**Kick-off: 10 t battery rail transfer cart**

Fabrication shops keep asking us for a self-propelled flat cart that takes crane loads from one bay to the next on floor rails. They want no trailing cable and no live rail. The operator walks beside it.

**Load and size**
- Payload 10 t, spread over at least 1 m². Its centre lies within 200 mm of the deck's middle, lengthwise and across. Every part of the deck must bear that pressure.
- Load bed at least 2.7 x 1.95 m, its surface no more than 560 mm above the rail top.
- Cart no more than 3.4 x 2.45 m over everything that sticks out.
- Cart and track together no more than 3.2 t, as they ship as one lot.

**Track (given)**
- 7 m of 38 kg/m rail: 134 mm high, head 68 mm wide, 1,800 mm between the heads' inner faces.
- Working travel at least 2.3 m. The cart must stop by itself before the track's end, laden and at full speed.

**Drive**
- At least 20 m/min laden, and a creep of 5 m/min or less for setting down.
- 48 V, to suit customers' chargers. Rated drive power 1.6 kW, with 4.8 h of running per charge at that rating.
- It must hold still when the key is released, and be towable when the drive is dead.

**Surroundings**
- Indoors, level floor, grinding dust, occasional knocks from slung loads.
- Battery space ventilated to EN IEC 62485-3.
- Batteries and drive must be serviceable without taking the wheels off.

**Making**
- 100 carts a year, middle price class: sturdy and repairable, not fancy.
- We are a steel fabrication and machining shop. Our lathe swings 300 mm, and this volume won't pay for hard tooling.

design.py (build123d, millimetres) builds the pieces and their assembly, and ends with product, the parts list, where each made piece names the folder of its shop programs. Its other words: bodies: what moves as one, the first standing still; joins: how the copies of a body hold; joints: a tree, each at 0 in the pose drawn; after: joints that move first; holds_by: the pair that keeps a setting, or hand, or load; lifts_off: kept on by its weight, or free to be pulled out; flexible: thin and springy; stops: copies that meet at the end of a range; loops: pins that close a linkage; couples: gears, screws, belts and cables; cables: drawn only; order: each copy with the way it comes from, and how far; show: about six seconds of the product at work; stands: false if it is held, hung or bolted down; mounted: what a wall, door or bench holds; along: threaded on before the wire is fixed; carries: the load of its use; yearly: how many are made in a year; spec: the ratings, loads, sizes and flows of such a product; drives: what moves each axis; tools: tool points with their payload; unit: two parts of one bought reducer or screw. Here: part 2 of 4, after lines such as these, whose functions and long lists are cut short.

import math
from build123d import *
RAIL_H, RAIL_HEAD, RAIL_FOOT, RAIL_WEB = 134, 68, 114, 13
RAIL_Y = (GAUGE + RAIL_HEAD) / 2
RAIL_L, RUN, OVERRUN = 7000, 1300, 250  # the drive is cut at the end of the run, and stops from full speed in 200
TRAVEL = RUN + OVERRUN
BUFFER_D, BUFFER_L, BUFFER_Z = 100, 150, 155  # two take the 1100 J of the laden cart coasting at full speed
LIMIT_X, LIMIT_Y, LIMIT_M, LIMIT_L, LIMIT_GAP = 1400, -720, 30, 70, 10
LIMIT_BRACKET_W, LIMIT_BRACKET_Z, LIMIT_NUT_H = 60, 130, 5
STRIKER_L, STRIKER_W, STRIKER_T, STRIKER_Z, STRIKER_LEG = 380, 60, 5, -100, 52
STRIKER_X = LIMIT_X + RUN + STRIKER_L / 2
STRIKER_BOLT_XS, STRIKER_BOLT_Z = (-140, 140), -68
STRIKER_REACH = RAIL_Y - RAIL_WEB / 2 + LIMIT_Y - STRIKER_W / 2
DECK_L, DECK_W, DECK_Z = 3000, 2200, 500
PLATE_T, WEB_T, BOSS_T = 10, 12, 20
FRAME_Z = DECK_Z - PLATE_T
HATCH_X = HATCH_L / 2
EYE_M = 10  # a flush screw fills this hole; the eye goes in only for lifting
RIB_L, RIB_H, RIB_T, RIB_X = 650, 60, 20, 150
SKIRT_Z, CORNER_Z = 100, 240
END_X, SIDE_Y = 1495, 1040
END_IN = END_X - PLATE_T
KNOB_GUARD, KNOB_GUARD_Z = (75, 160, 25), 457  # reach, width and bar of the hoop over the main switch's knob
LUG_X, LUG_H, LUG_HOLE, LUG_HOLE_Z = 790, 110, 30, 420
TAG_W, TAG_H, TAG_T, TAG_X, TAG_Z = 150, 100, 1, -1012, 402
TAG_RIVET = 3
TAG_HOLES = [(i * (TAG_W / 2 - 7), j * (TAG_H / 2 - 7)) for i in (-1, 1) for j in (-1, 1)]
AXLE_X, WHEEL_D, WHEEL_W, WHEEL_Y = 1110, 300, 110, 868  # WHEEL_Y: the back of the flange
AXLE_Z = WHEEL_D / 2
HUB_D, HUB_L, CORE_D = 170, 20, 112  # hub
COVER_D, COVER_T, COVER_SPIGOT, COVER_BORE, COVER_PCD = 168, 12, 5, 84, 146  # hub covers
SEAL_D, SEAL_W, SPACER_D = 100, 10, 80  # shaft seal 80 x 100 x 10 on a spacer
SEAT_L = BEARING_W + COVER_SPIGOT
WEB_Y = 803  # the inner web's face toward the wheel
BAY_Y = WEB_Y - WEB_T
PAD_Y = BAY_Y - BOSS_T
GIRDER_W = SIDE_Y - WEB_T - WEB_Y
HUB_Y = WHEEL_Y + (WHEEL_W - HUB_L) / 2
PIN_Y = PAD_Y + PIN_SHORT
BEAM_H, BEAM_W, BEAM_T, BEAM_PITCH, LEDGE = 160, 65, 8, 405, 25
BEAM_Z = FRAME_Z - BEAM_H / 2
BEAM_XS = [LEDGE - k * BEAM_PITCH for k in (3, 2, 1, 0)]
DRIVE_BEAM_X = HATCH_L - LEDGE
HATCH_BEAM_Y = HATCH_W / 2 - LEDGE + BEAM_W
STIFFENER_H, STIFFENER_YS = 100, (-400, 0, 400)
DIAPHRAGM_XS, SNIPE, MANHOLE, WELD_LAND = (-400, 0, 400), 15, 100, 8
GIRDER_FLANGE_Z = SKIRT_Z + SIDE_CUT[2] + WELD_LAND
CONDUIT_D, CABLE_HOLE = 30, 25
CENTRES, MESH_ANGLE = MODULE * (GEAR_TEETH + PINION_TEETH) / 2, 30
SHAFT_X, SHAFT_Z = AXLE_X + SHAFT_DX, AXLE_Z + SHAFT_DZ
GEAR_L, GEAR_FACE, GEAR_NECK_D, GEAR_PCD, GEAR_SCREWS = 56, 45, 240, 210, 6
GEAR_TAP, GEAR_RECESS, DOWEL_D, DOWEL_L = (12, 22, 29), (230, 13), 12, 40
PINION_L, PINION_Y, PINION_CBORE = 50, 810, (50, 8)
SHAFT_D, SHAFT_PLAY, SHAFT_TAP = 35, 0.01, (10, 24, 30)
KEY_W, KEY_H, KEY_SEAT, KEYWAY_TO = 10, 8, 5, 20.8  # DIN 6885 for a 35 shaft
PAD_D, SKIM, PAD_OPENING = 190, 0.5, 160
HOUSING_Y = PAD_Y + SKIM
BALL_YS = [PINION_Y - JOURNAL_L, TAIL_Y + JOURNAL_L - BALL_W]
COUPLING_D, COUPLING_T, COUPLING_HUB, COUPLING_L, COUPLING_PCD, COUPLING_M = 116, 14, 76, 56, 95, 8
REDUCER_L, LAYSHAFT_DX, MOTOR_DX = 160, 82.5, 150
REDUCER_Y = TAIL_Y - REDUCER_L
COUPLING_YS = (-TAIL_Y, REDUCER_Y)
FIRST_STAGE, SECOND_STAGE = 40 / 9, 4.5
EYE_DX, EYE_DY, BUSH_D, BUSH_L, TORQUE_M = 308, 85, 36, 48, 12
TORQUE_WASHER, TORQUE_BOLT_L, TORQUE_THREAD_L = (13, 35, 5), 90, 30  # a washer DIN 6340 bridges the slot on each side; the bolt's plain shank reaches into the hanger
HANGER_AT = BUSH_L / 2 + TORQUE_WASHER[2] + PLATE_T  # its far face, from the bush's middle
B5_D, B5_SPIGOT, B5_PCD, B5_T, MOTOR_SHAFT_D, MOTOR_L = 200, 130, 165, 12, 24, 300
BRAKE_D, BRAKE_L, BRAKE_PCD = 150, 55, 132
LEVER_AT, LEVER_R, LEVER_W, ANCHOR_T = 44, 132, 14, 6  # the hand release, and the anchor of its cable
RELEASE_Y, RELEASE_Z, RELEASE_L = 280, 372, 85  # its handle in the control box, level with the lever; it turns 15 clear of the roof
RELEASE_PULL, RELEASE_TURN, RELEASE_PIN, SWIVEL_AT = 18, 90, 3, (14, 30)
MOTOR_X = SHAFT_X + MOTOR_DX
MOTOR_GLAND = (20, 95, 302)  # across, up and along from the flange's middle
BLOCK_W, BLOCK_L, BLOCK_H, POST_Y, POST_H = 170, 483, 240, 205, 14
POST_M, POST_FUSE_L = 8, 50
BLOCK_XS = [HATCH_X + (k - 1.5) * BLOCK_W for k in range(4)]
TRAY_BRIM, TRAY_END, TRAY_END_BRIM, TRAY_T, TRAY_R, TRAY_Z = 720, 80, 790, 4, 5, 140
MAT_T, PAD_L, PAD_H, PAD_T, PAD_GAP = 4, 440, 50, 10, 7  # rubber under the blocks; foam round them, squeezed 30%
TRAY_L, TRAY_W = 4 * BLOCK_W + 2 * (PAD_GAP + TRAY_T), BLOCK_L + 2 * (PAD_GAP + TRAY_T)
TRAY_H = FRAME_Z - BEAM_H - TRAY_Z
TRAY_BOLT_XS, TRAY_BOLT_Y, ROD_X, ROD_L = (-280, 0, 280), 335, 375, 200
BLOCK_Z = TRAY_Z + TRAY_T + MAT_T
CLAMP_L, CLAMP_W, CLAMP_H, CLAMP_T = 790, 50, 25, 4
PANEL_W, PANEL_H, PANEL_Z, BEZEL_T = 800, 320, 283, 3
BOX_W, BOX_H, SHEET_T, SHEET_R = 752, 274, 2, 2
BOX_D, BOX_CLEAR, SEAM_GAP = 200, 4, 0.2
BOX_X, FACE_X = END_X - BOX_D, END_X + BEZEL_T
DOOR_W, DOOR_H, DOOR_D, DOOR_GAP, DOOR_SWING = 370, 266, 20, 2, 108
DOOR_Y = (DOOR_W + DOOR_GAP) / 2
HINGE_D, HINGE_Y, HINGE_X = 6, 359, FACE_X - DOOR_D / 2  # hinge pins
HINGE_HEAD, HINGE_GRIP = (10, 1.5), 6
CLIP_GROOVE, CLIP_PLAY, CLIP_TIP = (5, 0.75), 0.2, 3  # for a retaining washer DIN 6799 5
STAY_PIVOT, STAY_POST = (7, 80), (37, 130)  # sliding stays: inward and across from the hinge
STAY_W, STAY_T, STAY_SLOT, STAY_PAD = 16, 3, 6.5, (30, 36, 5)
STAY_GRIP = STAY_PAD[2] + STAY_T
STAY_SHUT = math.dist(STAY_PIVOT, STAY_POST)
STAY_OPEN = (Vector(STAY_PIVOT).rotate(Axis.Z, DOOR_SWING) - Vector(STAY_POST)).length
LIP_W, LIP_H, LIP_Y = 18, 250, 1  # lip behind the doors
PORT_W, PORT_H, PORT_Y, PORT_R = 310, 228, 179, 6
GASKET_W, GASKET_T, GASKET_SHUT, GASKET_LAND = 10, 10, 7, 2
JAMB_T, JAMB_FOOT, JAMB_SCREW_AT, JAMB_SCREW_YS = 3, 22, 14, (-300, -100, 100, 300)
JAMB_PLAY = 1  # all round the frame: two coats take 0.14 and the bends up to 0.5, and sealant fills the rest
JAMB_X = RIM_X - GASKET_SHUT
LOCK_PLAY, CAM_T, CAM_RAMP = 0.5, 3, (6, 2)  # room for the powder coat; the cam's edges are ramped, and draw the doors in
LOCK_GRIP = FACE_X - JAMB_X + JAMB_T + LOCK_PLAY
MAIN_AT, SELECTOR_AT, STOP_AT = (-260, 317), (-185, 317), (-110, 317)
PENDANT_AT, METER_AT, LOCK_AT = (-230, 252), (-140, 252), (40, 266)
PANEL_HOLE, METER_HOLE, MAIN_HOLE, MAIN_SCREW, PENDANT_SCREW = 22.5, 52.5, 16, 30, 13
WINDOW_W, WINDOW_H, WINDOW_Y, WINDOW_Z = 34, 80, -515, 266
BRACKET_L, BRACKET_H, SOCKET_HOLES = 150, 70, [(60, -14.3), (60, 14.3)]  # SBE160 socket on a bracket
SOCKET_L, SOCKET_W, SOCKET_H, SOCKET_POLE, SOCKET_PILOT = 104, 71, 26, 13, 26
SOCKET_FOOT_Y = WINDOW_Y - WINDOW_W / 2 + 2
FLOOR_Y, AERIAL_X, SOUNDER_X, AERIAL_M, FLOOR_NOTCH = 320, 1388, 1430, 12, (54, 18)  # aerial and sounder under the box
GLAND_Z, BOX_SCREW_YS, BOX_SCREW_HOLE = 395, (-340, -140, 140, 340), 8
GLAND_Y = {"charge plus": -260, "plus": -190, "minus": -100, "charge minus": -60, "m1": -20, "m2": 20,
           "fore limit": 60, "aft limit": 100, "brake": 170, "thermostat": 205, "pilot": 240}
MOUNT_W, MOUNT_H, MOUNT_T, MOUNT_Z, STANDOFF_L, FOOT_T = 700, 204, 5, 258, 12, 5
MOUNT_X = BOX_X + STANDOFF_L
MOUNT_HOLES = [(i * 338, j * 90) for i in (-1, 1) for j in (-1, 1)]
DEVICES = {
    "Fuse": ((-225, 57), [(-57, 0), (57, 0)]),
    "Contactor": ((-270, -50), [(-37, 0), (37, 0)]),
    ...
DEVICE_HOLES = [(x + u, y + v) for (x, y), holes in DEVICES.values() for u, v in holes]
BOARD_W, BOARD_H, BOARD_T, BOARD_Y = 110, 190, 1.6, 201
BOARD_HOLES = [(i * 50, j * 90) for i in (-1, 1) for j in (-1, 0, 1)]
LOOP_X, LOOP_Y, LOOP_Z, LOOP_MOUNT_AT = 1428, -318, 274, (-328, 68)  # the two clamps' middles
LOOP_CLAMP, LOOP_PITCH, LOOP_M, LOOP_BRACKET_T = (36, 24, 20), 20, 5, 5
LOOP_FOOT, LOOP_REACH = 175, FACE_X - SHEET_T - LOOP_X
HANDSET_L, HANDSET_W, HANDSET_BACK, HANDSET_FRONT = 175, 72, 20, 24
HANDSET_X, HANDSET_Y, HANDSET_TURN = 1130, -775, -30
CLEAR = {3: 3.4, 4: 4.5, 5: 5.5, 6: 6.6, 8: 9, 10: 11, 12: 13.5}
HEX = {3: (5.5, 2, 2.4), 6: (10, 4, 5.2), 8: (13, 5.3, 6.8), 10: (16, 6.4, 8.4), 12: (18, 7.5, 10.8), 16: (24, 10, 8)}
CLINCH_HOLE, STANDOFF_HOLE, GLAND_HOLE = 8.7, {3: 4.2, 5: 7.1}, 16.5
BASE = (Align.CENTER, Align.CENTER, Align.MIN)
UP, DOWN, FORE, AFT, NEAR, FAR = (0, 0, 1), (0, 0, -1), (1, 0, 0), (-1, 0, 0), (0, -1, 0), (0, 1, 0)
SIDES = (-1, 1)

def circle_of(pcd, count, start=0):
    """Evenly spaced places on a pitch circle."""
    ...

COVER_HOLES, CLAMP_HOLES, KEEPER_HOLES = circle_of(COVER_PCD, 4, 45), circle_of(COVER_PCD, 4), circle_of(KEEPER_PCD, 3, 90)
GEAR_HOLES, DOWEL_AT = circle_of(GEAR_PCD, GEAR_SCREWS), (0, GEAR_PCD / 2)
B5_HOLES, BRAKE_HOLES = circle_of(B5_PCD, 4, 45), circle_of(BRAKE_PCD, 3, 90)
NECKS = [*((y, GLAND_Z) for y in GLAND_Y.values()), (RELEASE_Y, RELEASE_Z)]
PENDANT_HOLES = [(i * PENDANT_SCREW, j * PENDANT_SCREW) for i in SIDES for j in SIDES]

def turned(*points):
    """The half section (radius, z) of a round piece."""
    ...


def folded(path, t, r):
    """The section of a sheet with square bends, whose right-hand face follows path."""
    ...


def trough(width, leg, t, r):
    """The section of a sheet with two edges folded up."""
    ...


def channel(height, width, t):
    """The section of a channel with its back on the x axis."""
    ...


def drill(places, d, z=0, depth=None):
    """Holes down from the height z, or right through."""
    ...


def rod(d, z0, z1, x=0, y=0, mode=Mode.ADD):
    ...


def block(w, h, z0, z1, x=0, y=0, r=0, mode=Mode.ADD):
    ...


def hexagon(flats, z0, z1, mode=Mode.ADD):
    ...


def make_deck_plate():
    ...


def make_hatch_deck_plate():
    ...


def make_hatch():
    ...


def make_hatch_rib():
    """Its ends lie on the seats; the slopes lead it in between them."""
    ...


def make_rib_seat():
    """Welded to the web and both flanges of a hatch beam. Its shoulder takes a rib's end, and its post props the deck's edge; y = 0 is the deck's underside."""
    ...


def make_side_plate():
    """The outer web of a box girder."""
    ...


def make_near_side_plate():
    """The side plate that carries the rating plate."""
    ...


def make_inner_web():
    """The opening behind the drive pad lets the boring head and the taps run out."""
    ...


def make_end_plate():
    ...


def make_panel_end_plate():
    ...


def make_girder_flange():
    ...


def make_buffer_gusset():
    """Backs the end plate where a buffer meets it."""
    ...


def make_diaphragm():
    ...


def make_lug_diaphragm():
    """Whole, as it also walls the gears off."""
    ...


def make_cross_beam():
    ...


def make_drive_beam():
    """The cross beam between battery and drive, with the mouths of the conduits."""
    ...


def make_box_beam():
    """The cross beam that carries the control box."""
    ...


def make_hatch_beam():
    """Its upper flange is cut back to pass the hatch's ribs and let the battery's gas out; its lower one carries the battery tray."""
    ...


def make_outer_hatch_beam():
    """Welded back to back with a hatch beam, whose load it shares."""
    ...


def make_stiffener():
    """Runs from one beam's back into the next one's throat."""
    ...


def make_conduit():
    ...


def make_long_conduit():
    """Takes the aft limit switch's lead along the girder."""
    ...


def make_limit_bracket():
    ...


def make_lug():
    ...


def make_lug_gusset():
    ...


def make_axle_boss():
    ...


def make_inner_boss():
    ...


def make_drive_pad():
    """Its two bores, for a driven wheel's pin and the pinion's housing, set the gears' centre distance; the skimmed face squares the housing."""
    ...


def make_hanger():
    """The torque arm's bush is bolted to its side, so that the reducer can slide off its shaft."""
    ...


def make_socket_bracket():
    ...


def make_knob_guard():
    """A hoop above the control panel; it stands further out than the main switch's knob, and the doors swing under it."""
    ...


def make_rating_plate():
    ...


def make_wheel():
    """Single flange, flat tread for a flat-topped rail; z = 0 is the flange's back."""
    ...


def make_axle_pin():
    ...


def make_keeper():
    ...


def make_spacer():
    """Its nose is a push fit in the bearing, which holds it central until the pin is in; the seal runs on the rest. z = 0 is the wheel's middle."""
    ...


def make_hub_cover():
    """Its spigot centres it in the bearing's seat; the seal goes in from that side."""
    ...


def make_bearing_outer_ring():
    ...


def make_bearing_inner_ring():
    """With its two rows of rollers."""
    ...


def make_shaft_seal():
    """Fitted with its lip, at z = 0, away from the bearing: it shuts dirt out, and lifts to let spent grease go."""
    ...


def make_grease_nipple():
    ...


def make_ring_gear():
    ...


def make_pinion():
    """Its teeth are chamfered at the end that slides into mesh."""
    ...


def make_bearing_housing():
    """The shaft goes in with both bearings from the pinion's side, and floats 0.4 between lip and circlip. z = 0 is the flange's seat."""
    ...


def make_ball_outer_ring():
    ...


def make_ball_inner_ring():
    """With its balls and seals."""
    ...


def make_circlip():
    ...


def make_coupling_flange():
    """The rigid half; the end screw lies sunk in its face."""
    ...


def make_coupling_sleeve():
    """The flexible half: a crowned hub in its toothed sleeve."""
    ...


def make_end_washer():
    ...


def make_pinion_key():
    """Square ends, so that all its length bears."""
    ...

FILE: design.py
def make_reducer_output():
    """Hollow shaft and last wheel, drawn to its pitch circle."""
    with BuildPart() as part:
        rod(50, -REDUCER_L, 0)
        rod(2 * LAYSHAFT_DX * SECOND_STAGE / (1 + SECOND_STAGE), -139.5, -100)
        rod(62, -56, -45.5)
        drill([(0, 0)], SHAFT_D)
        block(KEY_W, KEYWAY_TO, -REDUCER_L, 0, y=KEYWAY_TO / 2, mode=Mode.SUBTRACT)
    return part.part


def make_reducer_layshaft():
    with BuildPart() as part:
        rod(24, -145.8, -36.2)
        rod(2 * LAYSHAFT_DX / (1 + SECOND_STAGE) - 0.4, -138, -98)
        rod(2 * (MOTOR_DX - LAYSHAFT_DX) * FIRST_STAGE / (1 + FIRST_STAGE), -88, -62)
    return part.part


def make_reducer_input():
    with BuildPart() as part:
        rod(40, -58, -5)
        rod(48, -52, -45.2)
        rod(16, -145.8, -90)
        rod(2 * (MOTOR_DX - LAYSHAFT_DX) / (1 + FIRST_STAGE) - 0.4, -90, -58)
        drill([(0, 0)], MOTOR_SHAFT_D, 0, 52)
        block(8, 15.3, -52, 0, y=15.3 / 2, mode=Mode.SUBTRACT)
    return part.part


def make_torque_bush():
    with BuildPart() as part:
        rod(BUSH_D, -21, 21)
        rod(22, -BUSH_L / 2, BUSH_L / 2)
        drill([(0, 0)], TORQUE_M + 0.2)
    return part.part


def make_motor_stator():
    across, up, along = MOTOR_GLAND
    with BuildPart() as part:
        revolve(turned((0, -3.5), (B5_SPIGOT / 2, -3.5), (B5_SPIGOT / 2, 0), (B5_D / 2, 0), (B5_D / 2, B5_T), (68, B5_T), (68, MOTOR_L - 18),
                       (73, MOTOR_L - 18), (73, MOTOR_L), (0, MOTOR_L)), Axis.Z)
        block(90, 60, along - 102, along - 22, y=up - 7, r=6)
        for s in SIDES:
            rod(22, along - 22, along, s * across, up)
        rod(92, 30, MOTOR_L - 25, mode=Mode.SUBTRACT)
        drill([(0, 0)], 30.1)
        drill(B5_HOLES, CLEAR[10], B5_T, B5_T)
        drill(BRAKE_HOLES, 6, MOTOR_L, 14)
    return part.part


def make_motor_rotor():
    """Shaft with both keys, armature and commutator."""
    with BuildPart() as part:
        rod(MOTOR_SHAFT_D, -50, -4)
        rod(30, -4, MOTOR_L)
        rod(20, MOTOR_L, MOTOR_L + 30)
        rod(90, 30.5, 205)
        rod(60, 215, MOTOR_L - 25.5)
        block(8, 7, -46, -8, y=11.5)
        block(6, 6, MOTOR_L + 1, MOTOR_L + 21, y=9.5)
    return part.part


def make_brake():
    """Magnet, armature plate and distance sleeves; the top sleeve carries the release cable's anchor."""
    with BuildPart() as part:
        rod(BRAKE_D, 20, BRAKE_L)
        rod(BRAKE_D - 6, 11, 20)
        for x, y in BRAKE_HOLES:
            rod(11, 0, 11, x, y)
        top, foot = LEVER_R + LEVER_W / 2, BRAKE_PCD / 2
        block(LEVER_W, top - foot, 0, ANCHOR_T, y=(top + foot) / 2, r=2)
        drill([(0, LEVER_R)], 6)
        drill([(0, 0)], 44)
        drill(BRAKE_HOLES, CLEAR[6])
        with Locations(*[Location((s * BRAKE_D / 2, 0, LEVER_AT), (0, 90, 0)) for s in SIDES]):
            Cylinder(4.05, 16, mode=Mode.SUBTRACT)
    return part.part


def make_brake_lever():
    """The hand release: a yoke on two pivots, and a stem."""
    inner, outer = BRAKE_D / 2 + 3, BRAKE_D / 2 + 10
    with BuildPart() as part:
        with BuildSketch():
            Circle(outer)
            with Locations((0, -8)):
                Rectangle(2 * outer, outer, align=(Align.CENTER, Align.MAX), mode=Mode.SUBTRACT)
            Rectangle(LEVER_W, LEVER_R + LEVER_W / 2, align=(Align.CENTER, Align.MIN))
            Circle(inner, mode=Mode.SUBTRACT)
        extrude(amount=5, both=True)
        with Locations(*[Location((s * (BRAKE_D / 2 - 7.9), 0, 0), (0, 90 * s, 0)) for s in SIDES]):
            Cylinder(4, 14, align=BASE)
        drill([(0, LEVER_R)], 6)
    return part.part


def make_release_guide():
    """The panel end of the release cable; z = 0 is the outside of the box's back."""
    with BuildPart() as part:
        rod(12, -25, 0)
        hexagon(19, -4, 0)
        rod(16, 0, 14)
        rod(13, 14, RELEASE_L)
        drill([(0, 0)], 8.1, RELEASE_L, RELEASE_L - SWIVEL_AT[0])
        drill([(0, 0)], 6)
        block(13, RELEASE_PIN + 0.2, RELEASE_L - RELEASE_PULL, RELEASE_L, mode=Mode.SUBTRACT)
    return part.part


def make_release_swivel():
    """Ends the cable's wire, so that the handle turns without twisting it."""
    with BuildPart() as part:
        rod(8, *SWIVEL_AT)
    return part.part


def make_release_handle():
    """Its cross pin leaves the guide's slot at the end of the pull, and is turned onto the guide's rim, where the brake's springs hold it."""
    with BuildPart() as part:
        rod(8, SWIVEL_AT[1], RELEASE_L)
        block(60, 16, RELEASE_L, RELEASE_L + 16, r=6)
        with Locations(Location((0, 0, RELEASE_L - RELEASE_PULL + RELEASE_PIN / 2), (0, 90, 0))):
            Cylinder(RELEASE_PIN / 2, 13)
    return part.part


def make_brake_disc():
    with BuildPart() as part:
        rod(115, 0.15, 10.85)
        rod(38, 10.85, 22)
        drill([(0, 0)], 20)
        block(6, 12.8, 0, 22, y=6.4, mode=Mode.SUBTRACT)
    return part.part


# ---------------------------------------------------------------- battery


def make_battery_tray():
    """It hangs by the brims of its long walls; those of its low ends take the tie rods."""
    def hat(width, brim, height):
        under = height - TRAY_T
        return folded([(-brim / 2, under), (-width / 2, under), (-width / 2, 0), (width / 2, 0), (width / 2, under), (brim / 2, under)], TRAY_T, TRAY_R)

    bend = TRAY_R + TRAY_T
    sides, ends = hat(TRAY_W, TRAY_BRIM, TRAY_H), hat(TRAY_L, TRAY_END_BRIM, TRAY_END)
    with BuildPart() as part:
        extrude(Plane.YZ * sides, TRAY_L / 2 - bend, both=True)
        extrude(Plane.XZ * ends, TRAY_W / 2 - bend, both=True)
        drill([(x, s * TRAY_BOLT_Y) for x in TRAY_BOLT_XS for s in SIDES], CLEAR[10] + 2)
        drill([(s * ROD_X, 0) for s in SIDES], CLEAR[10])
    return part.part


def make_battery_mat():
    with BuildPart() as part:
        block(4 * BLOCK_W - 4, BLOCK_L - 4, 0, MAT_T, r=5)
    return part.part


def make_battery_pad():
    with BuildPart() as part:
        block(PAD_L, PAD_H, 0, PAD_T, r=5)
    return part.part


def make_clamp_bar():
    with BuildPart() as part:
        extrude(channel(CLAMP_W, CLAMP_H, CLAMP_T), CLAMP_L / 2, both=True)
        with Locations(*[Location((0, 0, s * ROD_X), (90, 0, 0)) for s in SIDES]):
            Hole(CLEAR[10] / 2)
    return part.part


def make_battery():
    with BuildPart() as part:
        block(BLOCK_W, BLOCK_L, 0, BLOCK_H, r=8)
        chamfer(part.edges().filter_by(Plane.XY), 2)
        for s in SIDES:
            rod(20, BLOCK_H, BLOCK_H + POST_H, y=s * POST_Y)
        drill([(0, s * POST_Y) for s in SIDES], POST_M, BLOCK_H + POST_H, POST_H)
    return part.part


def make_post_fuse():
    """A strap on the plus post, and the fuse under its cover."""
    with BuildPart() as part:
        block(POST_FUSE_L + 10, 20, 0, 3, x=POST_FUSE_L / 2 - 5, r=3)
        block(26, 26, 0, 22, x=POST_FUSE_L - 13, r=3)
        drill([(0, 0)], CLEAR[POST_M])
    return part.part


# ---------------------------------------------------------------- control box


def pan(width, height, depth):
    """A sheet with all four edges folded up. They meet corner to corner, where the seams are welded shut."""
    bend = SHEET_R + SHEET_T
    with BuildPart() as part:
        extrude(Plane.XZ * trough(width, depth, SHEET_T, SHEET_R), height / 2 - bend, both=True)
        extrude(Plane.YZ * trough(height, depth, SHEET_T, SHEET_R), width / 2 - bend, both=True)
        for s in SIDES:
            block(SHEET_T, height - 2 * (SHEET_T + SEAM_GAP), bend + SHEET_T, depth, x=s * (width - SHEET_T) / 2)
            block(width - 2 * (SHEET_T + SEAM_GAP), SHEET_T, bend + SHEET_T, depth, y=s * (height - SHEET_T) / 2)
    return part.part


BOX_BACK_HOLES = [*((y, z - PANEL_Z, GLAND_HOLE) for y, z in NECKS),
                  *((y, GLAND_Z - PANEL_Z, CLINCH_HOLE) for y in BOX_SCREW_YS),
                  *((y, MOUNT_Z + z - PANEL_Z, STANDOFF_HOLE[5]) for y, z in MOUNT_HOLES)]
BOX_WALL_HOLES = [*((s * HINGE_Y, HINGE_X - BOX_X, HINGE_D) for s in SIDES), *((y, JAMB_X - JAMB_SCREW_AT - BOX_X, CLEAR[4]) for y in JAMB_SCREW_YS)]
BOX_FLOOR_HOLES = [(FLOOR_Y, AERIAL_X - BOX_X, AERIAL_M + 0.5), (FLOOR_Y, SOUNDER_X - BOX_X, PANEL_HOLE)]
LEFT_DOOR_HOLES = [(-DOOR_Y - y, z - PANEL_Z, d) for y, z, d in [
    (*MAIN_AT, MAIN_HOLE), (*SELECTOR_AT, PANEL_HOLE), (*STOP_AT, PANEL_HOLE), (*PENDANT_AT, PANEL_HOLE), (*METER_AT, METER_HOLE),
    *((MAIN_AT[0] + s * MAIN_SCREW, MAIN_AT[1], CLEAR[5]) for s in SIDES)]]
PENDANT_DRILLS = [(-DOOR_Y - PENDANT_AT[0] + u, PENDANT_AT[1] - PANEL_Z + v) for u, v in PENDANT_HOLES]
RIGHT_DOOR_HOLES = [(DOOR_Y - LOCK_AT[0], LOCK_AT[1] - PANEL_Z, PANEL_HOLE)]


def make_control_box():
    with BuildPart() as part:
        add(pan(BOX_W, BOX_H, BOX_D))
        for x, y, d in BOX_BACK_HOLES:
            drill([(x, y)], d, SHEET_T, SHEET_T)
        for x, z, d in BOX_FLOOR_HOLES:
            with Locations(Location((x, -BOX_H / 2, z), (90, 0, 0))):
                Hole(d / 2, SHEET_T)
        for x, z, d in BOX_WALL_HOLES:
            with Locations(Location((x, 0, z), (90, 0, 0))):
                Hole(d / 2)
    return part.part


def make_bezel():
    with BuildPart() as part:
        with BuildSketch():
            RectangleRounded(PANEL_W, PANEL_H, 2)
            Rectangle(BOX_W - 2 * SHEET_T, BOX_H - 2 * SHEET_T, mode=Mode.SUBTRACT)
        extrude(amount=BEZEL_T)
    return part.part


JAMB_W, JAMB_H = (size - 2 * (SHEET_T + JAMB_PLAY) for size in (BOX_W, BOX_H))


def make_door_frame():
    """The doors' gaskets shut on it, and the lock's cam turns behind its mullion."""
    with BuildPart() as part:
        extrude(Plane.YZ * trough(JAMB_H, JAMB_FOOT, JAMB_T, JAMB_T), JAMB_W / 2, both=True)
        for s in SIDES:
            block(PORT_W, PORT_H, 0, JAMB_T, x=s * PORT_Y, r=PORT_R, mode=Mode.SUBTRACT)
        with Locations(*[Location((y, 0, JAMB_SCREW_AT), (90, 0, 0)) for y in JAMB_SCREW_YS]):
            Hole(2)
    return part.part


def make_sealant_bed():
    """Gunned into the gap round the door frame, after that has gone in dry. The frame's screws centre it, and are tightened on the cured bed."""
    bend = 2 * JAMB_T
    with BuildPart() as part:
        block(JAMB_W + 2 * JAMB_PLAY, JAMB_H + 2 * JAMB_PLAY, JAMB_PLAY, JAMB_FOOT)
        with BuildSketch(Plane.YZ):
            RectangleRounded(JAMB_H, 2 * JAMB_FOOT, bend, align=(Align.CENTER, Align.MIN))
        extrude(amount=JAMB_W / 2, both=True, mode=Mode.SUBTRACT)
        block(BOX_W, JAMB_H - 2 * JAMB_T, bend, JAMB_FOOT, mode=Mode.SUBTRACT)
        with Locations(*[Location((y, 0, JAMB_SCREW_AT), (90, 0, 0)) for y in JAMB_SCREW_YS]):
            Hole(CLEAR[4] / 2)
    return part.part


def make_door_rim():
    """Seam-welded on a door's folded edges; the hinge lies toward +x."""
    with BuildPart() as part:
        block(DOOR_W - SHEET_T, DOOR_H - SHEET_T, 0, SHEET_T, x=DOOR_Y - PORT_Y, r=1)
        block(PORT_W, PORT_H, 0, SHEET_T, r=PORT_R, mode=Mode.SUBTRACT)
    return part.part


def make_door_gasket():
    inner, outer = GASKET_LAND, GASKET_LAND + GASKET_W
    with BuildPart() as part:
        block(PORT_W + 2 * outer, PORT_H + 2 * outer, 0, GASKET_T, r=PORT_R + outer)
        block(PORT_W + 2 * inner, PORT_H + 2 * inner, 0, GASKET_T, r=PORT_R + inner, mode=Mode.SUBTRACT)
    return part.part


def door(hinge_side, holes):
    with BuildPart() as part:
        add(pan(DOOR_W, DOOR_H, DOOR_D))
        for x, y, d in holes:
            drill([(x, y)], d)
        with Locations(Location((hinge_side * (HINGE_Y - DOOR_Y), 0, DOOR_D / 2), (90, 0, 0))):
            Hole(HINGE_D / 2)
    return part.part


def make_left_door():
    return door(1, LEFT_DOOR_HOLES + [(x, y, CLEAR[3]) for x, y in PENDANT_DRILLS])


def make_right_door():
    return door(-1, RIGHT_DOOR_HOLES)


def make_door_lip():
    """On the left door; the right door shuts on it."""
    with BuildPart() as part:
        block(LIP_W, LIP_H, 0, SHEET_T, r=2)
    return part.part


def make_door_stay():
    """Pinned to the door at the origin; the slot's far end meets the stay pin when the door is open."""
    near, far = STAY_SHUT - 3, STAY_OPEN - (STAY_SLOT - HINGE_D) / 2
    with BuildPart() as part:
        with BuildSketch():
            with Locations(((far + 3) / 2, 0)):
                SlotCenterToCenter(far + 3, STAY_W)
            with Locations(((near + far) / 2, 0)):
                SlotCenterToCenter(far - near, STAY_SLOT, mode=Mode.SUBTRACT)
        extrude(amount=STAY_T)
        drill([(0, 0)], HINGE_D + 0.2)
    return part.part


def make_stay_pad():
    with BuildPart() as part:
        block(*STAY_PAD[:2], 0, STAY_PAD[2], r=3)
        drill([(0, 0)], HINGE_D)
    return part.part


def make_loop_bracket():
    """Welded square to the left door; the origin is the clamp's screw."""
    w, h, _ = LOOP_CLAMP
    with BuildPart() as part:
        with BuildSketch() as plan:
            with Locations((LOOP_REACH, 0)):
                Rectangle(LOOP_REACH + w / 2, h, align=(Align.MAX, Align.CENTER))
            fillet(plan.vertices().group_by(Axis.X)[0], 5)
        extrude(amount=LOOP_BRACKET_T)
        drill([(0, 0)], LOOP_M)
    return part.part


def make_loop_clamp():
    """Its screw draws two halves together on the leads; drawn as one"""
    w, h, t = LOOP_CLAMP
    with BuildPart() as part:
        block(w, h, 0, t, r=2)
        drill([(0, 0)], CLEAR[LOOP_M])
        with Locations(*[Location((s * LOOP_PITCH / 2, 0, t / 2), (90, 0, 0)) for s in SIDES]):
            Hole(4.5)
    return part.part


def clip_pin(grip):
    """z = 0 is under the head; the clip's groove begins just past what the pin goes through."""
    groove_d, groove_w = CLIP_GROOVE
    groove_at = grip + CLIP_PLAY
    with BuildPart() as part:
        rod(HINGE_D - 0.1, -grip - CLIP_TIP, 0)
        chamfer(part.edges().group_by(Axis.Z)[0], 0.4)
        rod(HINGE_HEAD[0], 0, HINGE_HEAD[1])
        revolve(turned((groove_d / 2, -groove_at - groove_w), (HINGE_D, -groove_at - groove_w), (HINGE_D, -groove_at), (groove_d / 2, -groove_at)), Axis.Z, mode=Mode.SUBTRACT)
    return part.part


def make_hinge_pin():
    return clip_pin(HINGE_GRIP)


def make_stay_pin():
    return clip_pin(STAY_GRIP)


def make_mounting_plate():
    with BuildPart() as part:
        block(MOUNT_W, MOUNT_H, 0, MOUNT_T, r=4)
        drill(MOUNT_HOLES, CLEAR[5])
        drill(DEVICE_HOLES, 5)
        drill([LOOP_MOUNT_AT], LOOP_M)
        drill([(BOARD_Y + x, y) for x, y in BOARD_HOLES], STANDOFF_HOLE[3])
    return part.part


def make_relay_board():
    with BuildPart() as part:
        block(BOARD_W, BOARD_H, 0, BOARD_T)
        drill(BOARD_HOLES, 3.2)
    return part.part


def foot(name, w, h):
    """The foot by which a device is screwed to the mounting plate."""
    block(w, h, 0, FOOT_T, r=4)
    drill(DEVICES[name][1], CLEAR[5])


def make_fuse():
    with BuildPart() as part:
        foot("Fuse", 130, 36)
        block(94, 30, FOOT_T, 28, r=3)
        block(82, 18, 28, 30)
        block(34, 22, 30, 36, r=2)
        for s in SIDES:
            rod(8, 30, 48, s * 35)
    return part.part


def make_contactor():
    with BuildPart() as part:
        foot("Contactor", 90, 50)
        block(56, 50, FOOT_T, 48, r=4)
        block(52, 36, 48, 70, r=6)
        for s in SIDES:
            rod(8, 70, 88, s * 14)
    return part.part


def make_precharge_resistor():
    with BuildPart() as part:
        foot("Precharge resistor", 70, 24)
        block(40, 16, FOOT_T, 20, r=3)
        for s in SIDES:
            rod(3, 20, 28, s * 14)
    return part.part


def make_controller():
    with BuildPart() as part:
        foot("Controller", 178, 146)
        block(140, 146, FOOT_T, 62, r=8)
        for x in (-60, -20, 20, 60):
            rod(8, 62, 80, x, 55)
        block(22, 14, 62, 74, 55, -45)
    return part.part


def make_converter():
    with BuildPart() as part:
        foot("Converter", 74, 104)
        block(74, 74, FOOT_T, 26, r=3)
        with Locations((0, 0, 26)):
            with GridLocations(0, 10, 1, 7):
                Box(68, 3, 6, align=BASE)
        block(48, 12, 26, 44)
    return part.part


def make_control_fuse():
    with BuildPart() as part:
        foot("Control fuse", 70, 24)
        block(40, 20, FOOT_T, 30, r=3)
        for s in SIDES:
            rod(5, 30, 42, s * 12)
    return part.part


def make_sounder():
    with BuildPart() as part:
        rod(30, 0, 12)
        rod(22, -16, 0)
        rod(20, -45, -16)
        drill([(0, 0)], 6, 12, 8)
    return part.part


def make_aerial():
    with BuildPart() as part:
        rod(46, 0, 15)
        fillet(part.edges().group_by(Axis.Z)[-1], 6)
        rod(AERIAL_M, -14, 0)
    return part.part


def make_receiver():
    with BuildPart() as part:
        foot("Receiver", 60, 184)
        block(76, 150, FOOT_T, 60, r=8)
        rod(9, 60, 72, FLOOR_Y - DEVICES["Receiver"][0][0], 55)
    return part.part


def make_main_switch():
    with BuildPart() as part:
        block(2 * MAIN_SCREW + 14, 30, -SHEET_T - 8, -SHEET_T, r=6)
        block(46, 44, -58, -SHEET_T - 8, r=5)
        for s in SIDES:
            rod(8, -74, -58, s * 14)
        drill([(s * MAIN_SCREW, 0) for s in SIDES], 5)
        drill([(0, 0)], 12.1, 0, 30)
    return part.part


def make_main_knob():
    with BuildPart() as part:
        with BuildSketch(Plane.XZ) as section:
            Polygon((0, -22), (6, -22), (6, 14), (11, 14), (14, 34), (28, 40), (28, 54), (0, 58), align=None)
            fillet(section.vertices().group_by(Axis.X)[-1], 5)
        revolve(axis=Axis.Z)
    return part.part


def operator(bezel_d, bezel_h):
    """A 22 mm panel device: bezel, threaded neck and contact block."""
    with BuildPart() as part:
        rod(bezel_d, 0, bezel_h)
        chamfer(part.edges().group_by(Axis.Z)[-1], 1.5)
        rod(22, -16, 0)
        block(15, 15, -47, -16, r=2)
        drill([(0, 0)], 14.1, bezel_h, bezel_h + 12)
    return part.part


def make_stop_switch():
    return operator(30, 12)


def make_stop_button():
    with BuildPart() as part:
        with BuildSketch(Plane.XZ) as section:
            Polygon((0, -8), (7, -8), (7, 16), (14, 16), (20, 20), (20, 30), (0, 33), align=None)
            fillet(section.vertices().sort_by_distance((20, 30))[0], 3)
        revolve(axis=Axis.Z)
    return part.part


def make_selector():
    return operator(30, 8)


def make_selector_knob():
    with BuildPart() as part:
        rod(14, -11.9, 8.1)
        rod(23, 8.1, 13)
        block(7, 23, 13, 27, r=3)
    return part.part


def make_pendant_socket():
    with BuildPart() as part:
        block(34, 34, 0, 3, r=4)
        rod(22, -27, 16)
        drill([(0, 0)], 17, 16, 10)
        for x, y in circle_of(9, 6):
            rod(2, 6, 13, x, y)
        drill(PENDANT_HOLES, CLEAR[3])
    return part.part


def make_meter():
    """A bar of ten lamps shows the charge, and the window under it the hours run."""
    with BuildPart() as part:
        rod(57, 0, 6)
        chamfer(part.edges().group_by(Axis.Z)[-1], 2)
        rod(52, -42, 0)
        drill([(0, 0)], 46, 6, 1.5)
        with Locations((0, 6, 4)), GridLocations(3.5, 0, 10, 1):
            Box(2.5, 6, 1, mode=Mode.SUBTRACT)
        block(24, 8, 3.5, 6, y=-8, mode=Mode.SUBTRACT)
    return part.part


def make_ring_nut(m):
    with BuildPart() as part:
        rod(m + 7, 0, 6)
        drill([(0, 0)], m)
    return part.part


def make_lock():
    with BuildPart() as part:
        with BuildSketch():
            with Locations((0, 18)):
                SlotOverall(85, 27, rotation=90)
        extrude(amount=6)
        chamfer(part.edges().group_by(Axis.Z)[-1], 1.5)
        block(16, 40, 5, 6, y=32, r=6, mode=Mode.SUBTRACT)
        rod(7, 5, 6, y=46)  # rivet head
        rod(22, -22, 0)
        drill([(0, 0)], 12.1)
        drill([(0, 0)], 16.2, 6, 4)
    return part.part


def make_lock_barrel():
    with BuildPart() as part:
        rod(16, 2.05, 6)
        rod(12, -LOCK_GRIP, 2.05)
        block(8, 8, 0.2 - LOCK_GRIP - CAM_T, -LOCK_GRIP)
        block(2, 9, 2.5, 6, mode=Mode.SUBTRACT)
        rod(5, -LOCK_GRIP - CAM_T, 8 - LOCK_GRIP, mode=Mode.SUBTRACT)
    return part.part


def make_lock_cam():
    """Both edges of its tongue are ramped on the side that bears."""
    run, rise = CAM_RAMP
    with BuildPart() as part:
        block(46, 18, 0, CAM_T, x=-13, r=5)
        with BuildSketch(Plane.YZ.offset(-10)):
            for s in SIDES:
                Polygon(*[(s * (9 - run), CAM_T), (s * 9, CAM_T - rise), (s * 9, CAM_T)][::s], align=None)
        extrude(amount=-26, mode=Mode.SUBTRACT)
        block(8.1, 8.1, 0, CAM_T, mode=Mode.SUBTRACT)
    return part.part


def make_charging_socket():
    """Stands on edge, its mouth toward -x; the pilot contacts lie between the two shrouded poles."""
    with BuildPart() as part:
        block(SOCKET_L, SOCKET_W, 0, SOCKET_H, x=SOCKET_L / 2, r=2)
        for s in SIDES:
            block(30, 21, 4, 22, x=15, y=s * 21, mode=Mode.SUBTRACT)
            block(24, 12, 10, 14, x=18, y=s * 21)
            block(20, 7, 9, 17, x=10, y=s * 4.5, mode=Mode.SUBTRACT)
        drill(SOCKET_HOLES, CLEAR[6])
    return part.part


def make_cable_clamp():
    with BuildPart() as part:
        block(24, 66, 0, SOCKET_H, r=3)
        drill([(0, 0)], CLEAR[6])
        with Locations(*[Location((0, s * SOCKET_POLE, SOCKET_H / 2), (0, 90, 0)) for s in SIDES]):
            Hole(4.5)
        with Locations(Location((0, SOCKET_PILOT, SOCKET_H / 2), (0, 90, 0))):
            Hole(2.5)
    return part.part


def make_cable_bush():
    with BuildPart() as part:
        rod(CABLE_HOLE, -BEAM_T, 0)
        rod(31, 0, 3)
        drill([(0, 0)], 12)
    return part.part


def make_limit_switch():
    """z = 0 is its sensing face."""
    with BuildPart() as part:
        rod(LIMIT_M, 0, LIMIT_L - 10)
        rod(10, LIMIT_L - 10, LIMIT_L)
    return part.part


def make_limit_nut():
    with BuildPart() as part:
        hexagon(36, 0, LIMIT_NUT_H)
        drill([(0, 0)], LIMIT_M)
    return part.part


def make_handset_back():
    with BuildPart() as part:
        block(HANDSET_L, HANDSET_W, 0, HANDSET_BACK, r=14)
        fillet(part.edges().group_by(Axis.Z)[0], 6)
    return part.part


def make_handset():
    """The front shell with six keys and the stop button."""
    with BuildPart() as part:
        block(HANDSET_L - 4, HANDSET_W - 4, 0, HANDSET_FRONT, r=12)
        fillet(part.edges().group_by(Axis.Z)[-1], 5)
        with Locations((-20, 0, HANDSET_FRONT)):
            with GridLocations(34, 28, 3, 2):
                Cylinder(9, 4, align=BASE)
        rod(26, HANDSET_FRONT, HANDSET_FRONT + 8, x=58)
    return part.part


# ---------------------------------------------------------------- track


def rail_section():
    half = [(RAIL_FOOT / 2, -RAIL_H), (RAIL_FOOT / 2, 9 - RAIL_H), (RAIL_WEB / 2, 23 - RAIL_H), (RAIL_WEB / 2, -38), (RAIL_HEAD / 2, -29), (RAIL_HEAD / 2, 0)]
    with BuildSketch(Plane.YZ) as section:
        Polygon(*half, *[(-y, z) for y, z in half[::-1]], align=None)
        fillet(section.vertices().group_by(Axis.Y)[-1], 13)
        fillet([v for v in section.vertices() if abs(v.X) < RAIL_WEB], 7)
    return section.sketch


def make_rail():
    with BuildPart() as part:
        extrude(rail_section(), RAIL_L / 2, both=True)
        with Locations(*[Location((e * STRIKER_X + x, 0, STRIKER_BOLT_Z), (90, 0, 0)) for e in SIDES for x in STRIKER_BOLT_XS]):
            Hole(CLEAR[10] / 2)
    return part.part


STRIKER_H = SKIRT_Z - LIMIT_GAP - STRIKER_Z

def make_striker():
    """Bolted to the rail's web at y = 0; it passes under the wheel's flange, and its top flange under the limit switch."""
    under = STRIKER_H - STRIKER_T
    path = [(0, STRIKER_LEG), (0, 0), (STRIKER_REACH + STRIKER_T, 0), (STRIKER_REACH + STRIKER_T, under), (STRIKER_REACH + STRIKER_W, under)]
    with BuildPart() as part:
        extrude(Plane.YZ * folded(path, STRIKER_T, STRIKER_T), STRIKER_L / 2, both=True)
        with Locations(*[Location((x, 0, STRIKER_BOLT_Z - STRIKER_Z), (90, 0, 0)) for x in STRIKER_BOLT_XS]):
            Hole(CLEAR[10] / 2, STRIKER_T)
    return part.part


def make_rail_stop():
    """Its cheeks are drawn shut on the rail's web; its face, at x = 0, carries the buffer."""
    with BuildPart() as part:
        with BuildSketch(Plane.XZ):
            Polygon((0, -90), (175, -90), (175, 20), (40, BUFFER_Z + BUFFER_D / 2), (0, BUFFER_Z + BUFFER_D / 2), align=None)
        extrude(amount=BUFFER_D / 2, both=True)
        extrude(rail_section(), 200, mode=Mode.SUBTRACT)
        with BuildSketch(Plane.XZ):
            with Locations((45, -64), (135, -64)):
                RegularPolygon(17, 6)
        extrude(amount=BUFFER_D / 2 + 12, both=True)
        block(200, RAIL_WEB, -100, -40, x=100, mode=Mode.SUBTRACT)
    return part.part


def make_buffer():
    with BuildPart() as part:
        rod(BUFFER_D, 0, BUFFER_L)
        fillet(part.edges().group_by(Axis.Z)[-1], 10)
    return part.part


# ---------------------------------------------------------------- standard parts


def make_bolt(m, length):
    with BuildPart() as part:
        rod(m, -length, 0)
        hexagon(HEX[m][0], 0, HEX[m][1])
    return part.part


def make_cap_screw(m, length):
    with BuildPart() as part:
        rod(m, -length, 0)
        rod({6: 10, 8: 13, 10: 16, 12: 18}[m], 0, m)
        hexagon({6: 5, 8: 6, 10: 8, 12: 10}[m], 0.45 * m, m, Mode.SUBTRACT)
    return part.part


def make_pan_screw(m, length):
    head, height = {3: (5.6, 2.4), 4: (8, 3.1), 5: (9.5, 3.7)}[m]
    with BuildPart() as part:
        revolve(turned((0, -length), (m / 2, -length), (m / 2, 0), (head / 2, 0), (head / 2, 0.45 * height), (0.3 * head, height), (0, height)), Axis.Z)
        block(m, m / 5, height / 2, height, mode=Mode.SUBTRACT)
        block(m / 5, m, height / 2, height, mode=Mode.SUBTRACT)
    return part.part


def make_set_screw(m, length):
    with BuildPart() as part:
        rod(m, -length, 0)
        chamfer(part.edges().group_by(Axis.Z)[0], 0.6)
        hexagon(m / 2, -0.39 * length, 0, Mode.SUBTRACT)
    return part.part


def make_nut(m, collar=0):
    flats, _, height = HEX[m]
    with BuildPart() as part:
        hexagon(flats, 0, height)
        if collar:
            rod(0.9 * flats, height, height + collar)
        drill([(0, 0)], m)
    return part.part


def make_ring(bore, d, height):
    """A washer or a standoff."""
    with BuildPart() as part:
        rod(d, 0, height)
        drill([(0, 0)], bore)
    return part.part


def make_clinch_nut():
    with BuildPart() as part:
        rod(CLINCH_HOLE, -0.9, 0)
        rod(11, 0, 4)
        drill([(0, 0)], 6)
    return part.part


def make_clip():
    with BuildPart() as part:
        rod(11, 0, 0.7)
        drill([(0, 0)], CLIP_GROOVE[0])
        block(6, 4.2, 0, 0.7, x=3, mode=Mode.SUBTRACT)
    return part.part


def make_dowel():
    with BuildPart() as part:
        rod(DOWEL_D, 0, DOWEL_L)
        chamfer(part.edges().filter_by(GeomType.CIRCLE), 1.2)
    return part.part


def make_tie_rod():
    with BuildPart() as part:
        rod(10, -ROD_L, 0)
    return part.part


def make_rivet():
    grip, r = WEB_T + TAG_T, TAG_RIVET / 2
    with BuildPart() as part:
        revolve(turned((0, -grip - 1.8), (1.7, -grip - 1.3), (2.6, -grip), (r, -grip), (r, 0), (2.6, 0), (1.7, 1.3), (0, 1.8)), Axis.Z)
    return part.part


def make_gland():
    with BuildPart() as part:
        rod(16, -8, 0)
        hexagon(19, 0, 3.5)
        rod(15.2, 3.5, 5.5)
        revolve(turned((0, 5.5), (10.6, 5.5), (10.6, 19), (7.6, 25), (0, 25)), Axis.Z)
        drill([(0, 0)], 10)
    return part.part


# ---------------------------------------------------------------- places


def point(x, y, z):
    return [x, y, z + RAIL_H]


def at(x, y, z, way=UP, turn=0):
    """A place whose own z points along way; where that is level, its own y points up."""
    across = (1, 0, 0) if way[2] else (-way[1], way[0], 0)
    return Plane(tuple(point(x, y, z)), across, way).location * Rot(0, 0, turn)


def out(side):
    return (0, side, 0)


def sheet_at(x, y, z):
    """A plate along the cart, between y and y less its thickness."""
    return at(x, y, z, NEAR)


def on_door(place, proud=0):
    return at(FACE_X + proud, *place, FORE)


def on_mount(y, z, proud=0):
    return at(MOUNT_X + MOUNT_T + proud, y, MOUNT_Z + z, FORE)


def behind_door(place):
    return at(FACE_X - SHEET_T, *place, AFT)


WHEELS = [(x, s) for x in (-AXLE_X, AXLE_X) for s in SIDES]  # the last two are driven
HUB_FACES = [at(x, s * y, AXLE_Z, out(s * way)) for x, s in WHEELS for y, way in ((WHEEL_Y - HUB_L, -1), (WHEEL_Y + WHEEL_W, 1))]
KEEPERS = [at(x, s * PAD_Y, AXLE_Z, out(-s)) for x, s in WHEELS]
GEARS = [at(AXLE_X, s * WHEEL_Y, AXLE_Z, out(-s)) for s in SIDES]
SPACERS = [at(x, s * HUB_Y, AXLE_Z, out(s * way)) for x, s in WHEELS for way in SIDES]
PADS = [at(AXLE_X, s * BAY_Y, AXLE_Z, out(-s), 90 + s * (90 - MESH_ANGLE)) for s in SIDES]
HOUSINGS = [pad * Location((CENTRES, 0, BOSS_T - SKIM), (180, 0, 0)) for pad in PADS]
BALL_BEARINGS = [place * Pos(0, 0, y - HOUSING_Y) for place in HOUSINGS for y in BALL_YS]
PINIONS = [at(SHAFT_X, s * PINION_Y, SHAFT_Z, out(s), 90) for s in SIDES]
COUPLINGS = [at(SHAFT_X, y, SHAFT_Z, out(-s), 90) for s, y in zip(SIDES, COUPLING_YS)]
FLEX_HALVES = [place * Pos(0, 0, COUPLING_L) for place in COUPLINGS]
IN_KEYSEAT = Location((SHAFT_D / 2 - KEY_SEAT, 0, 0), (0, 90, 0)) * Rot(0, 0, 90)
REDUCER, MOTOR = at(SHAFT_X, REDUCER_Y, SHAFT_Z, NEAR), at(MOTOR_X, REDUCER_Y, SHAFT_Z, NEAR)
TORQUE_PIN = REDUCER * Pos(EYE_DX, 0, -EYE_DY)
BRAKE, BRAKE_Y = MOTOR * Pos(0, 0, MOTOR_L), REDUCER_Y - MOTOR_L
RELEASE = at(BOX_X, RELEASE_Y, RELEASE_Z, FORE)
CONDUIT_X, LONG_CONDUIT_X, LONG_CONDUIT_Z = DRIVE_BEAM_X + BEAM_T, DRIVE_BEAM_X + BEAM_W, FRAME_Z - BEAM_H - CONDUIT_D / 2
STRIKER_BOLTS, RAIL_FACE_Y = [e * STRIKER_X + x for e in SIDES for x in STRIKER_BOLT_XS], RAIL_WEB / 2 - RAIL_Y
PLUS_POST = at(BLOCK_XS[3], -POST_Y, BLOCK_Z + BLOCK_H + POST_H)
SOCKET = at(END_IN, SOCKET_FOOT_Y, WINDOW_Z, FAR)
HINGES = [at(HINGE_X, s * HINGE_Y, PANEL_Z + v * BOX_H / 2, (0, 0, v)) for s in SIDES for v in SIDES]
CLIP_TURNS = [90 * s * v for s in SIDES for v in SIDES]
STAY_Z = PANEL_Z + PORT_H / 2 - STAY_T
STAY_PIVOTS, STAY_POSTS = ([(HINGE_X - u, s * (HINGE_Y - v)) for s in SIDES] for u, v in (STAY_PIVOT, STAY_POST))
STAY_WAYS = [(Vector(b) - Vector(a)).normalized() for a, b in zip(STAY_PIVOTS, STAY_POSTS)]
STAY_PADS = [*(at(x, y, STAY_Z) for x, y in STAY_POSTS), *(at(x, y, STAY_Z - STAY_GRIP) for x, y in STAY_PIVOTS)]
STAY_PINS = [*(at(x, y, STAY_Z - STAY_T, DOWN) for x, y in STAY_POSTS), *(at(x, y, STAY_Z - STAY_GRIP, DOWN) for x, y in STAY_PIVOTS)]
LOOP_CLAMPS = [at(LOOP_X, LOOP_Y + LOOP_CLAMP[2] / 2, LOOP_Z, NEAR), on_mount(*LOOP_MOUNT_AT)]
TRAY_BOLTS = [(HATCH_X + x, s * TRAY_BOLT_Y) for s in SIDES for x in TRAY_BOLT_XS]
TIE_RODS = [(HATCH_X + s * ROD_X, 0) for s in SIDES]
HANDSET = at(HANDSET_X, HANDSET_Y, DECK_Z, UP, HANDSET_TURN)
BOARD_UP, BOX_FOOT = STANDOFF_L - MOUNT_T, PANEL_Z - BOX_H / 2
STOP_X = END_X + TRAVEL + BUFFER_L

if __name__ == "__main__":
    rail, rail_stop, lug, axle_boss, inner_boss, drive_pad = make_rail(), make_rail_stop(), make_lug(), make_axle_boss(), make_inner_boss(), make_drive_pad()
    inner_web, girder_flange, short_diaphragm, lug_diaphragm = make_inner_web(), make_girder_flange(), make_diaphragm(), make_lug_diaphragm()
    cross_beam, hatch_beam, outer_hatch_beam = make_cross_beam(), make_hatch_beam(), make_outer_hatch_beam()
    stiffener, conduit, hatch_rib = make_stiffener(), make_conduit(), make_hatch_rib()
    wheel, axle_pin, keeper, spacer, hub_cover, shaft_seal = make_wheel(), make_axle_pin(), make_keeper(), make_spacer(), make_hub_cover(), make_shaft_seal()
    outer_ring, inner_ring, nipple, ring_gear, pinion = make_bearing_outer_ring(), make_bearing_inner_ring(), make_grease_nipple(), make_ring_gear(), make_pinion()
    housing, ball_outer, ball_inner, circlip, end_washer = make_bearing_housing(), make_ball_outer_ring(), make_ball_inner_ring(), make_circlip(), make_end_washer()
    coupling_flange, coupling_sleeve, coupling_screw = make_coupling_flange(), make_coupling_sleeve(), make_cap_screw(COUPLING_M, 25)
    striker, limit_bracket, limit_switch, limit_nut, striker_bolt = make_striker(), make_limit_bracket(), make_limit_switch(), make_limit_nut(), make_bolt(10, 35)
    battery, hinge_pin, gland, rivet, clip, dowel, tie_rod, clinch_nut = make_battery(), make_hinge_pin(), make_gland(), make_rivet(), make_clip(), make_dowel(), make_tie_rod(), make_clinch_nut()
    cover_screw, keeper_screw, bearing_screw, end_screw, tray_bolt, box_screw = make_bolt(8, 25), make_cap_screw(8, 30), make_bolt(12, 30), make_bolt(10, 25), make_bolt(10, 30), make_bolt(6, 16)
    gear_screw, motor_screw, brake_screw, socket_screw = make_cap_screw(12, 60), make_cap_screw(10, 25), make_cap_screw(6, 65), make_cap_screw(6, 35)
    screw_m5, screw_m4, screw_m3, hub_screw = make_pan_screw(5, 10), make_pan_screw(4, 6), make_pan_screw(3, 6), make_set_screw(8, 10)
    lock_nut, rod_nut, gland_nut, panel_nut, pinion_key = make_nut(10, 3), make_nut(10), make_nut(16), make_ring_nut(22), make_pinion_key()
    washer_m10, washer_m6, hinge_washer = make_ring(10.5, 20, 2), make_ring(6.4, 12, 1.6), make_ring(6.4, 12, 1.6)
    plate_standoff, board_standoff = make_ring(5, STANDOFF_HOLE[5], STANDOFF_L), make_ring(3, STANDOFF_HOLE[3], STANDOFF_L)
    buffer, buffer_gusset, lug_gusset, cable_bush = make_buffer(), make_buffer_gusset(), make_lug_gusset(), make_cable_bush()
    door_stay, stay_pad, stay_pin, door_rim, door_gasket = make_door_stay(), make_stay_pad(), make_stay_pin(), make_door_rim(), make_door_gasket()
    rib_seat, torque_washer, loop_clamp, loop_screw = make_rib_seat(), make_ring(*TORQUE_WASHER), make_loop_clamp(), make_pan_screw(LOOP_M, 25)
    guard_screw, pendant_screw, pendant_nut = make_bolt(6, 20), make_pan_screw(3, 10), make_nut(3, 1.6)
    pad, girder_middle, beam_foot, end_brim = make_battery_pad(), WEB_Y + GIRDER_W / 2, FRAME_Z - BEAM_H, TRAY_Z + TRAY_END
    assembly = Compound(children=[
        *[at(0, s * RAIL_Y, 0) * rail for s in SIDES],  # Rail
        *[at(e * STOP_X, s * RAIL_Y, 0, UP, 90 - 90 * e) * rail_stop for e in SIDES for s in SIDES],  # Rail stop
        *[at(e * STOP_X, s * RAIL_Y, BUFFER_Z, (-e, 0, 0)) * buffer for e in SIDES for s in SIDES],  # Buffer
        *[at(e * STRIKER_X, RAIL_FACE_Y, STRIKER_Z) * striker for e in SIDES],  # Striker
        *[at(x, RAIL_FACE_Y - RAIL_WEB, STRIKER_BOLT_Z, NEAR) * striker_bolt for x in STRIKER_BOLTS],  # Striker bolt
        *[at(x, RAIL_FACE_Y + STRIKER_T, STRIKER_BOLT_Z, FAR) * lock_nut for x in STRIKER_BOLTS],  # Striker nut
        at(0, 0, FRAME_Z) * make_deck_plate(),  # Deck plate-1
        at(0, 0, FRAME_Z) * make_hatch_deck_plate(),  # Hatch deck plate-1
        sheet_at(0, WEB_T - SIDE_Y, 0) * make_near_side_plate(),  # Near side plate-1
        sheet_at(0, SIDE_Y, 0) * make_side_plate(),  # Side plate-1
        *[sheet_at(0, y, 0) * inner_web for y in (-BAY_Y, WEB_Y)],  # Inner web
        at(-END_IN, 0, 0, AFT) * make_end_plate(),  # End plate-1
        at(END_IN, 0, 0, FORE) * make_panel_end_plate(),  # Panel end plate-1
        *[at(0, s * girder_middle, GIRDER_FLANGE_Z) * girder_flange for s in SIDES],  # Girder flange
        *[at(x - PLATE_T / 2, s * girder_middle, FRAME_Z, FORE) * short_diaphragm for s in SIDES for x in DIAPHRAGM_XS],  # Diaphragm
        *[at(e * LUG_X - PLATE_T / 2, s * girder_middle, FRAME_Z, FORE) * lug_diaphragm for s in SIDES for e in SIDES],  # Lug diaphragm
        *[at(e * END_IN, s * girder_middle, BUFFER_Z - PLATE_T / 2, UP, 90 - 90 * e) * buffer_gusset for s in SIDES for e in SIDES],  # Buffer gusset
        *[at(x, 0, BEAM_Z, NEAR, 90) * cross_beam for x in BEAM_XS],  # Cross beam
        at(DRIVE_BEAM_X, 0, BEAM_Z, FAR, 90) * make_drive_beam(),  # Drive beam-1
        at(BOX_X, 0, BEAM_Z, NEAR, 90) * make_box_beam(),  # Box beam-1
        *[at(HATCH_X, s * HATCH_BEAM_Y, BEAM_Z, (s, 0, 0), 90) * hatch_beam for s in SIDES],  # Hatch beam
        *[at(HATCH_X, s * HATCH_BEAM_Y, BEAM_Z, (-s, 0, 0), 90) * outer_hatch_beam for s in SIDES],  # Outer hatch beam
        *[at(HATCH_X + e * RIB_X - s * RIB_T / 2, s * (HATCH_BEAM_Y - BEAM_T), FRAME_Z, (s, 0, 0)) * rib_seat for s in SIDES for e in SIDES],  # Rib seat
        *[sheet_at(x, y + PLATE_T / 2, FRAME_Z) * stiffener for x in BEAM_XS[:-1] for y in STIFFENER_YS],  # Stiffener
        *[at(CONDUIT_X, GLAND_Y[n], GLAND_Z, FORE) * conduit for n in ("plus", "minus")],  # Conduit
        at(LONG_CONDUIT_X, LIMIT_Y, LONG_CONDUIT_Z, AFT) * make_long_conduit(),  # Long conduit-1
        *[at(e * LIMIT_X, LIMIT_Y, LIMIT_BRACKET_Z) * limit_bracket for e in SIDES],  # Limit bracket
        *[at(e * LIMIT_X, LIMIT_Y, SKIRT_Z) * limit_switch for e in SIDES],  # Limit switch
        *[at(e * LIMIT_X, LIMIT_Y, LIMIT_BRACKET_Z + z) * limit_nut for z in (-LIMIT_NUT_H, PLATE_T) for e in SIDES],  # Limit nut
        *[at(e * LUG_X - s * BOSS_T / 2, s * SIDE_Y, FRAME_Z, (s, 0, 0)) * lug for s in SIDES for e in SIDES],  # Lug
        *[at(e * LUG_X + u * BOSS_T / 2, s * (SIDE_Y + PLATE_T / 2) + u * PLATE_T / 2, FRAME_Z, out(-u)) * lug_gusset for s in SIDES for e in SIDES for u in SIDES],  # Lug gusset
        *[at(x, s * SIDE_Y, AXLE_Z, out(s)) * axle_boss for x, s in WHEELS],  # Axle boss
        *[at(-AXLE_X, s * BAY_Y, AXLE_Z, out(-s)) * inner_boss for s in SIDES],  # Inner boss
        *[place * drive_pad for place in PADS],  # Drive pad
        TORQUE_PIN * Pos(0, 0, -HANGER_AT) * make_hanger(),  # Hanger-1
        SOCKET * Pos(0, 0, -PLATE_T) * make_socket_bracket(),  # Socket bracket-1
        at(END_X, MAIN_AT[0], KNOB_GUARD_Z) * make_knob_guard(),  # Knob guard-1
        sheet_at(TAG_X, -SIDE_Y, TAG_Z) * make_rating_plate(),  # Rating plate-1
        *[sheet_at(TAG_X + u, -SIDE_Y - TAG_T, TAG_Z + v) * rivet for u, v in TAG_HOLES],  # Rivet
        at(HATCH_X, 0, FRAME_Z) * make_hatch(),  # Hatch-1
        *[at(HATCH_X + s * RIB_X - RIB_T / 2, 0, FRAME_Z, FORE) * hatch_rib for s in SIDES],  # Hatch rib
        at(HATCH_X, 0, DECK_Z) * make_set_screw(EYE_M, PLATE_T),  # Hatch screw-1
        *[at(x, s * WHEEL_Y, AXLE_Z, out(s)) * wheel for x, s in WHEELS],  # Wheel
        *[at(x, s * PIN_Y, AXLE_Z, out(s)) * axle_pin for x, s in WHEELS],  # Axle pin
        *[at(x, s * PIN_Y, AXLE_Z, out(-s)) * nipple for x, s in WHEELS],  # Grease nipple
        *[place * keeper for place in KEEPERS],  # Keeper
        *[place * Pos(u, v, WEB_T) * keeper_screw for place in KEEPERS for u, v in KEEPER_HOLES],  # Keeper screw
        *[face * Pos(0, 0, -SEAT_L) * outer_ring for face in HUB_FACES],  # Bearing outer ring
        *[face * Pos(0, 0, -SEAT_L) * inner_ring for face in HUB_FACES],  # Bearing inner ring
        *[place * spacer for place in SPACERS],  # Spacer
        *[face * hub_cover for face in HUB_FACES],  # Hub cover
        *[face * Location((0, 0, SEAL_W), (180, 0, 0)) * shaft_seal for face in HUB_FACES],  # Shaft seal
        *[face * Pos(u, v, COVER_T) * cover_screw for face in HUB_FACES for u, v in COVER_HOLES],  # Cover screw
        *[place * ring_gear for place in GEARS],  # Ring gear
        *[place * Pos(*DOWEL_AT, -DOWEL_L / 2) * dowel for place in GEARS],  # Dowel
        *[place * Pos(u, v, GEAR_L - GEAR_RECESS[1]) * gear_screw for place in GEARS for u, v in GEAR_HOLES],  # Gear screw
        *[place * housing for place in HOUSINGS],  # Bearing housing
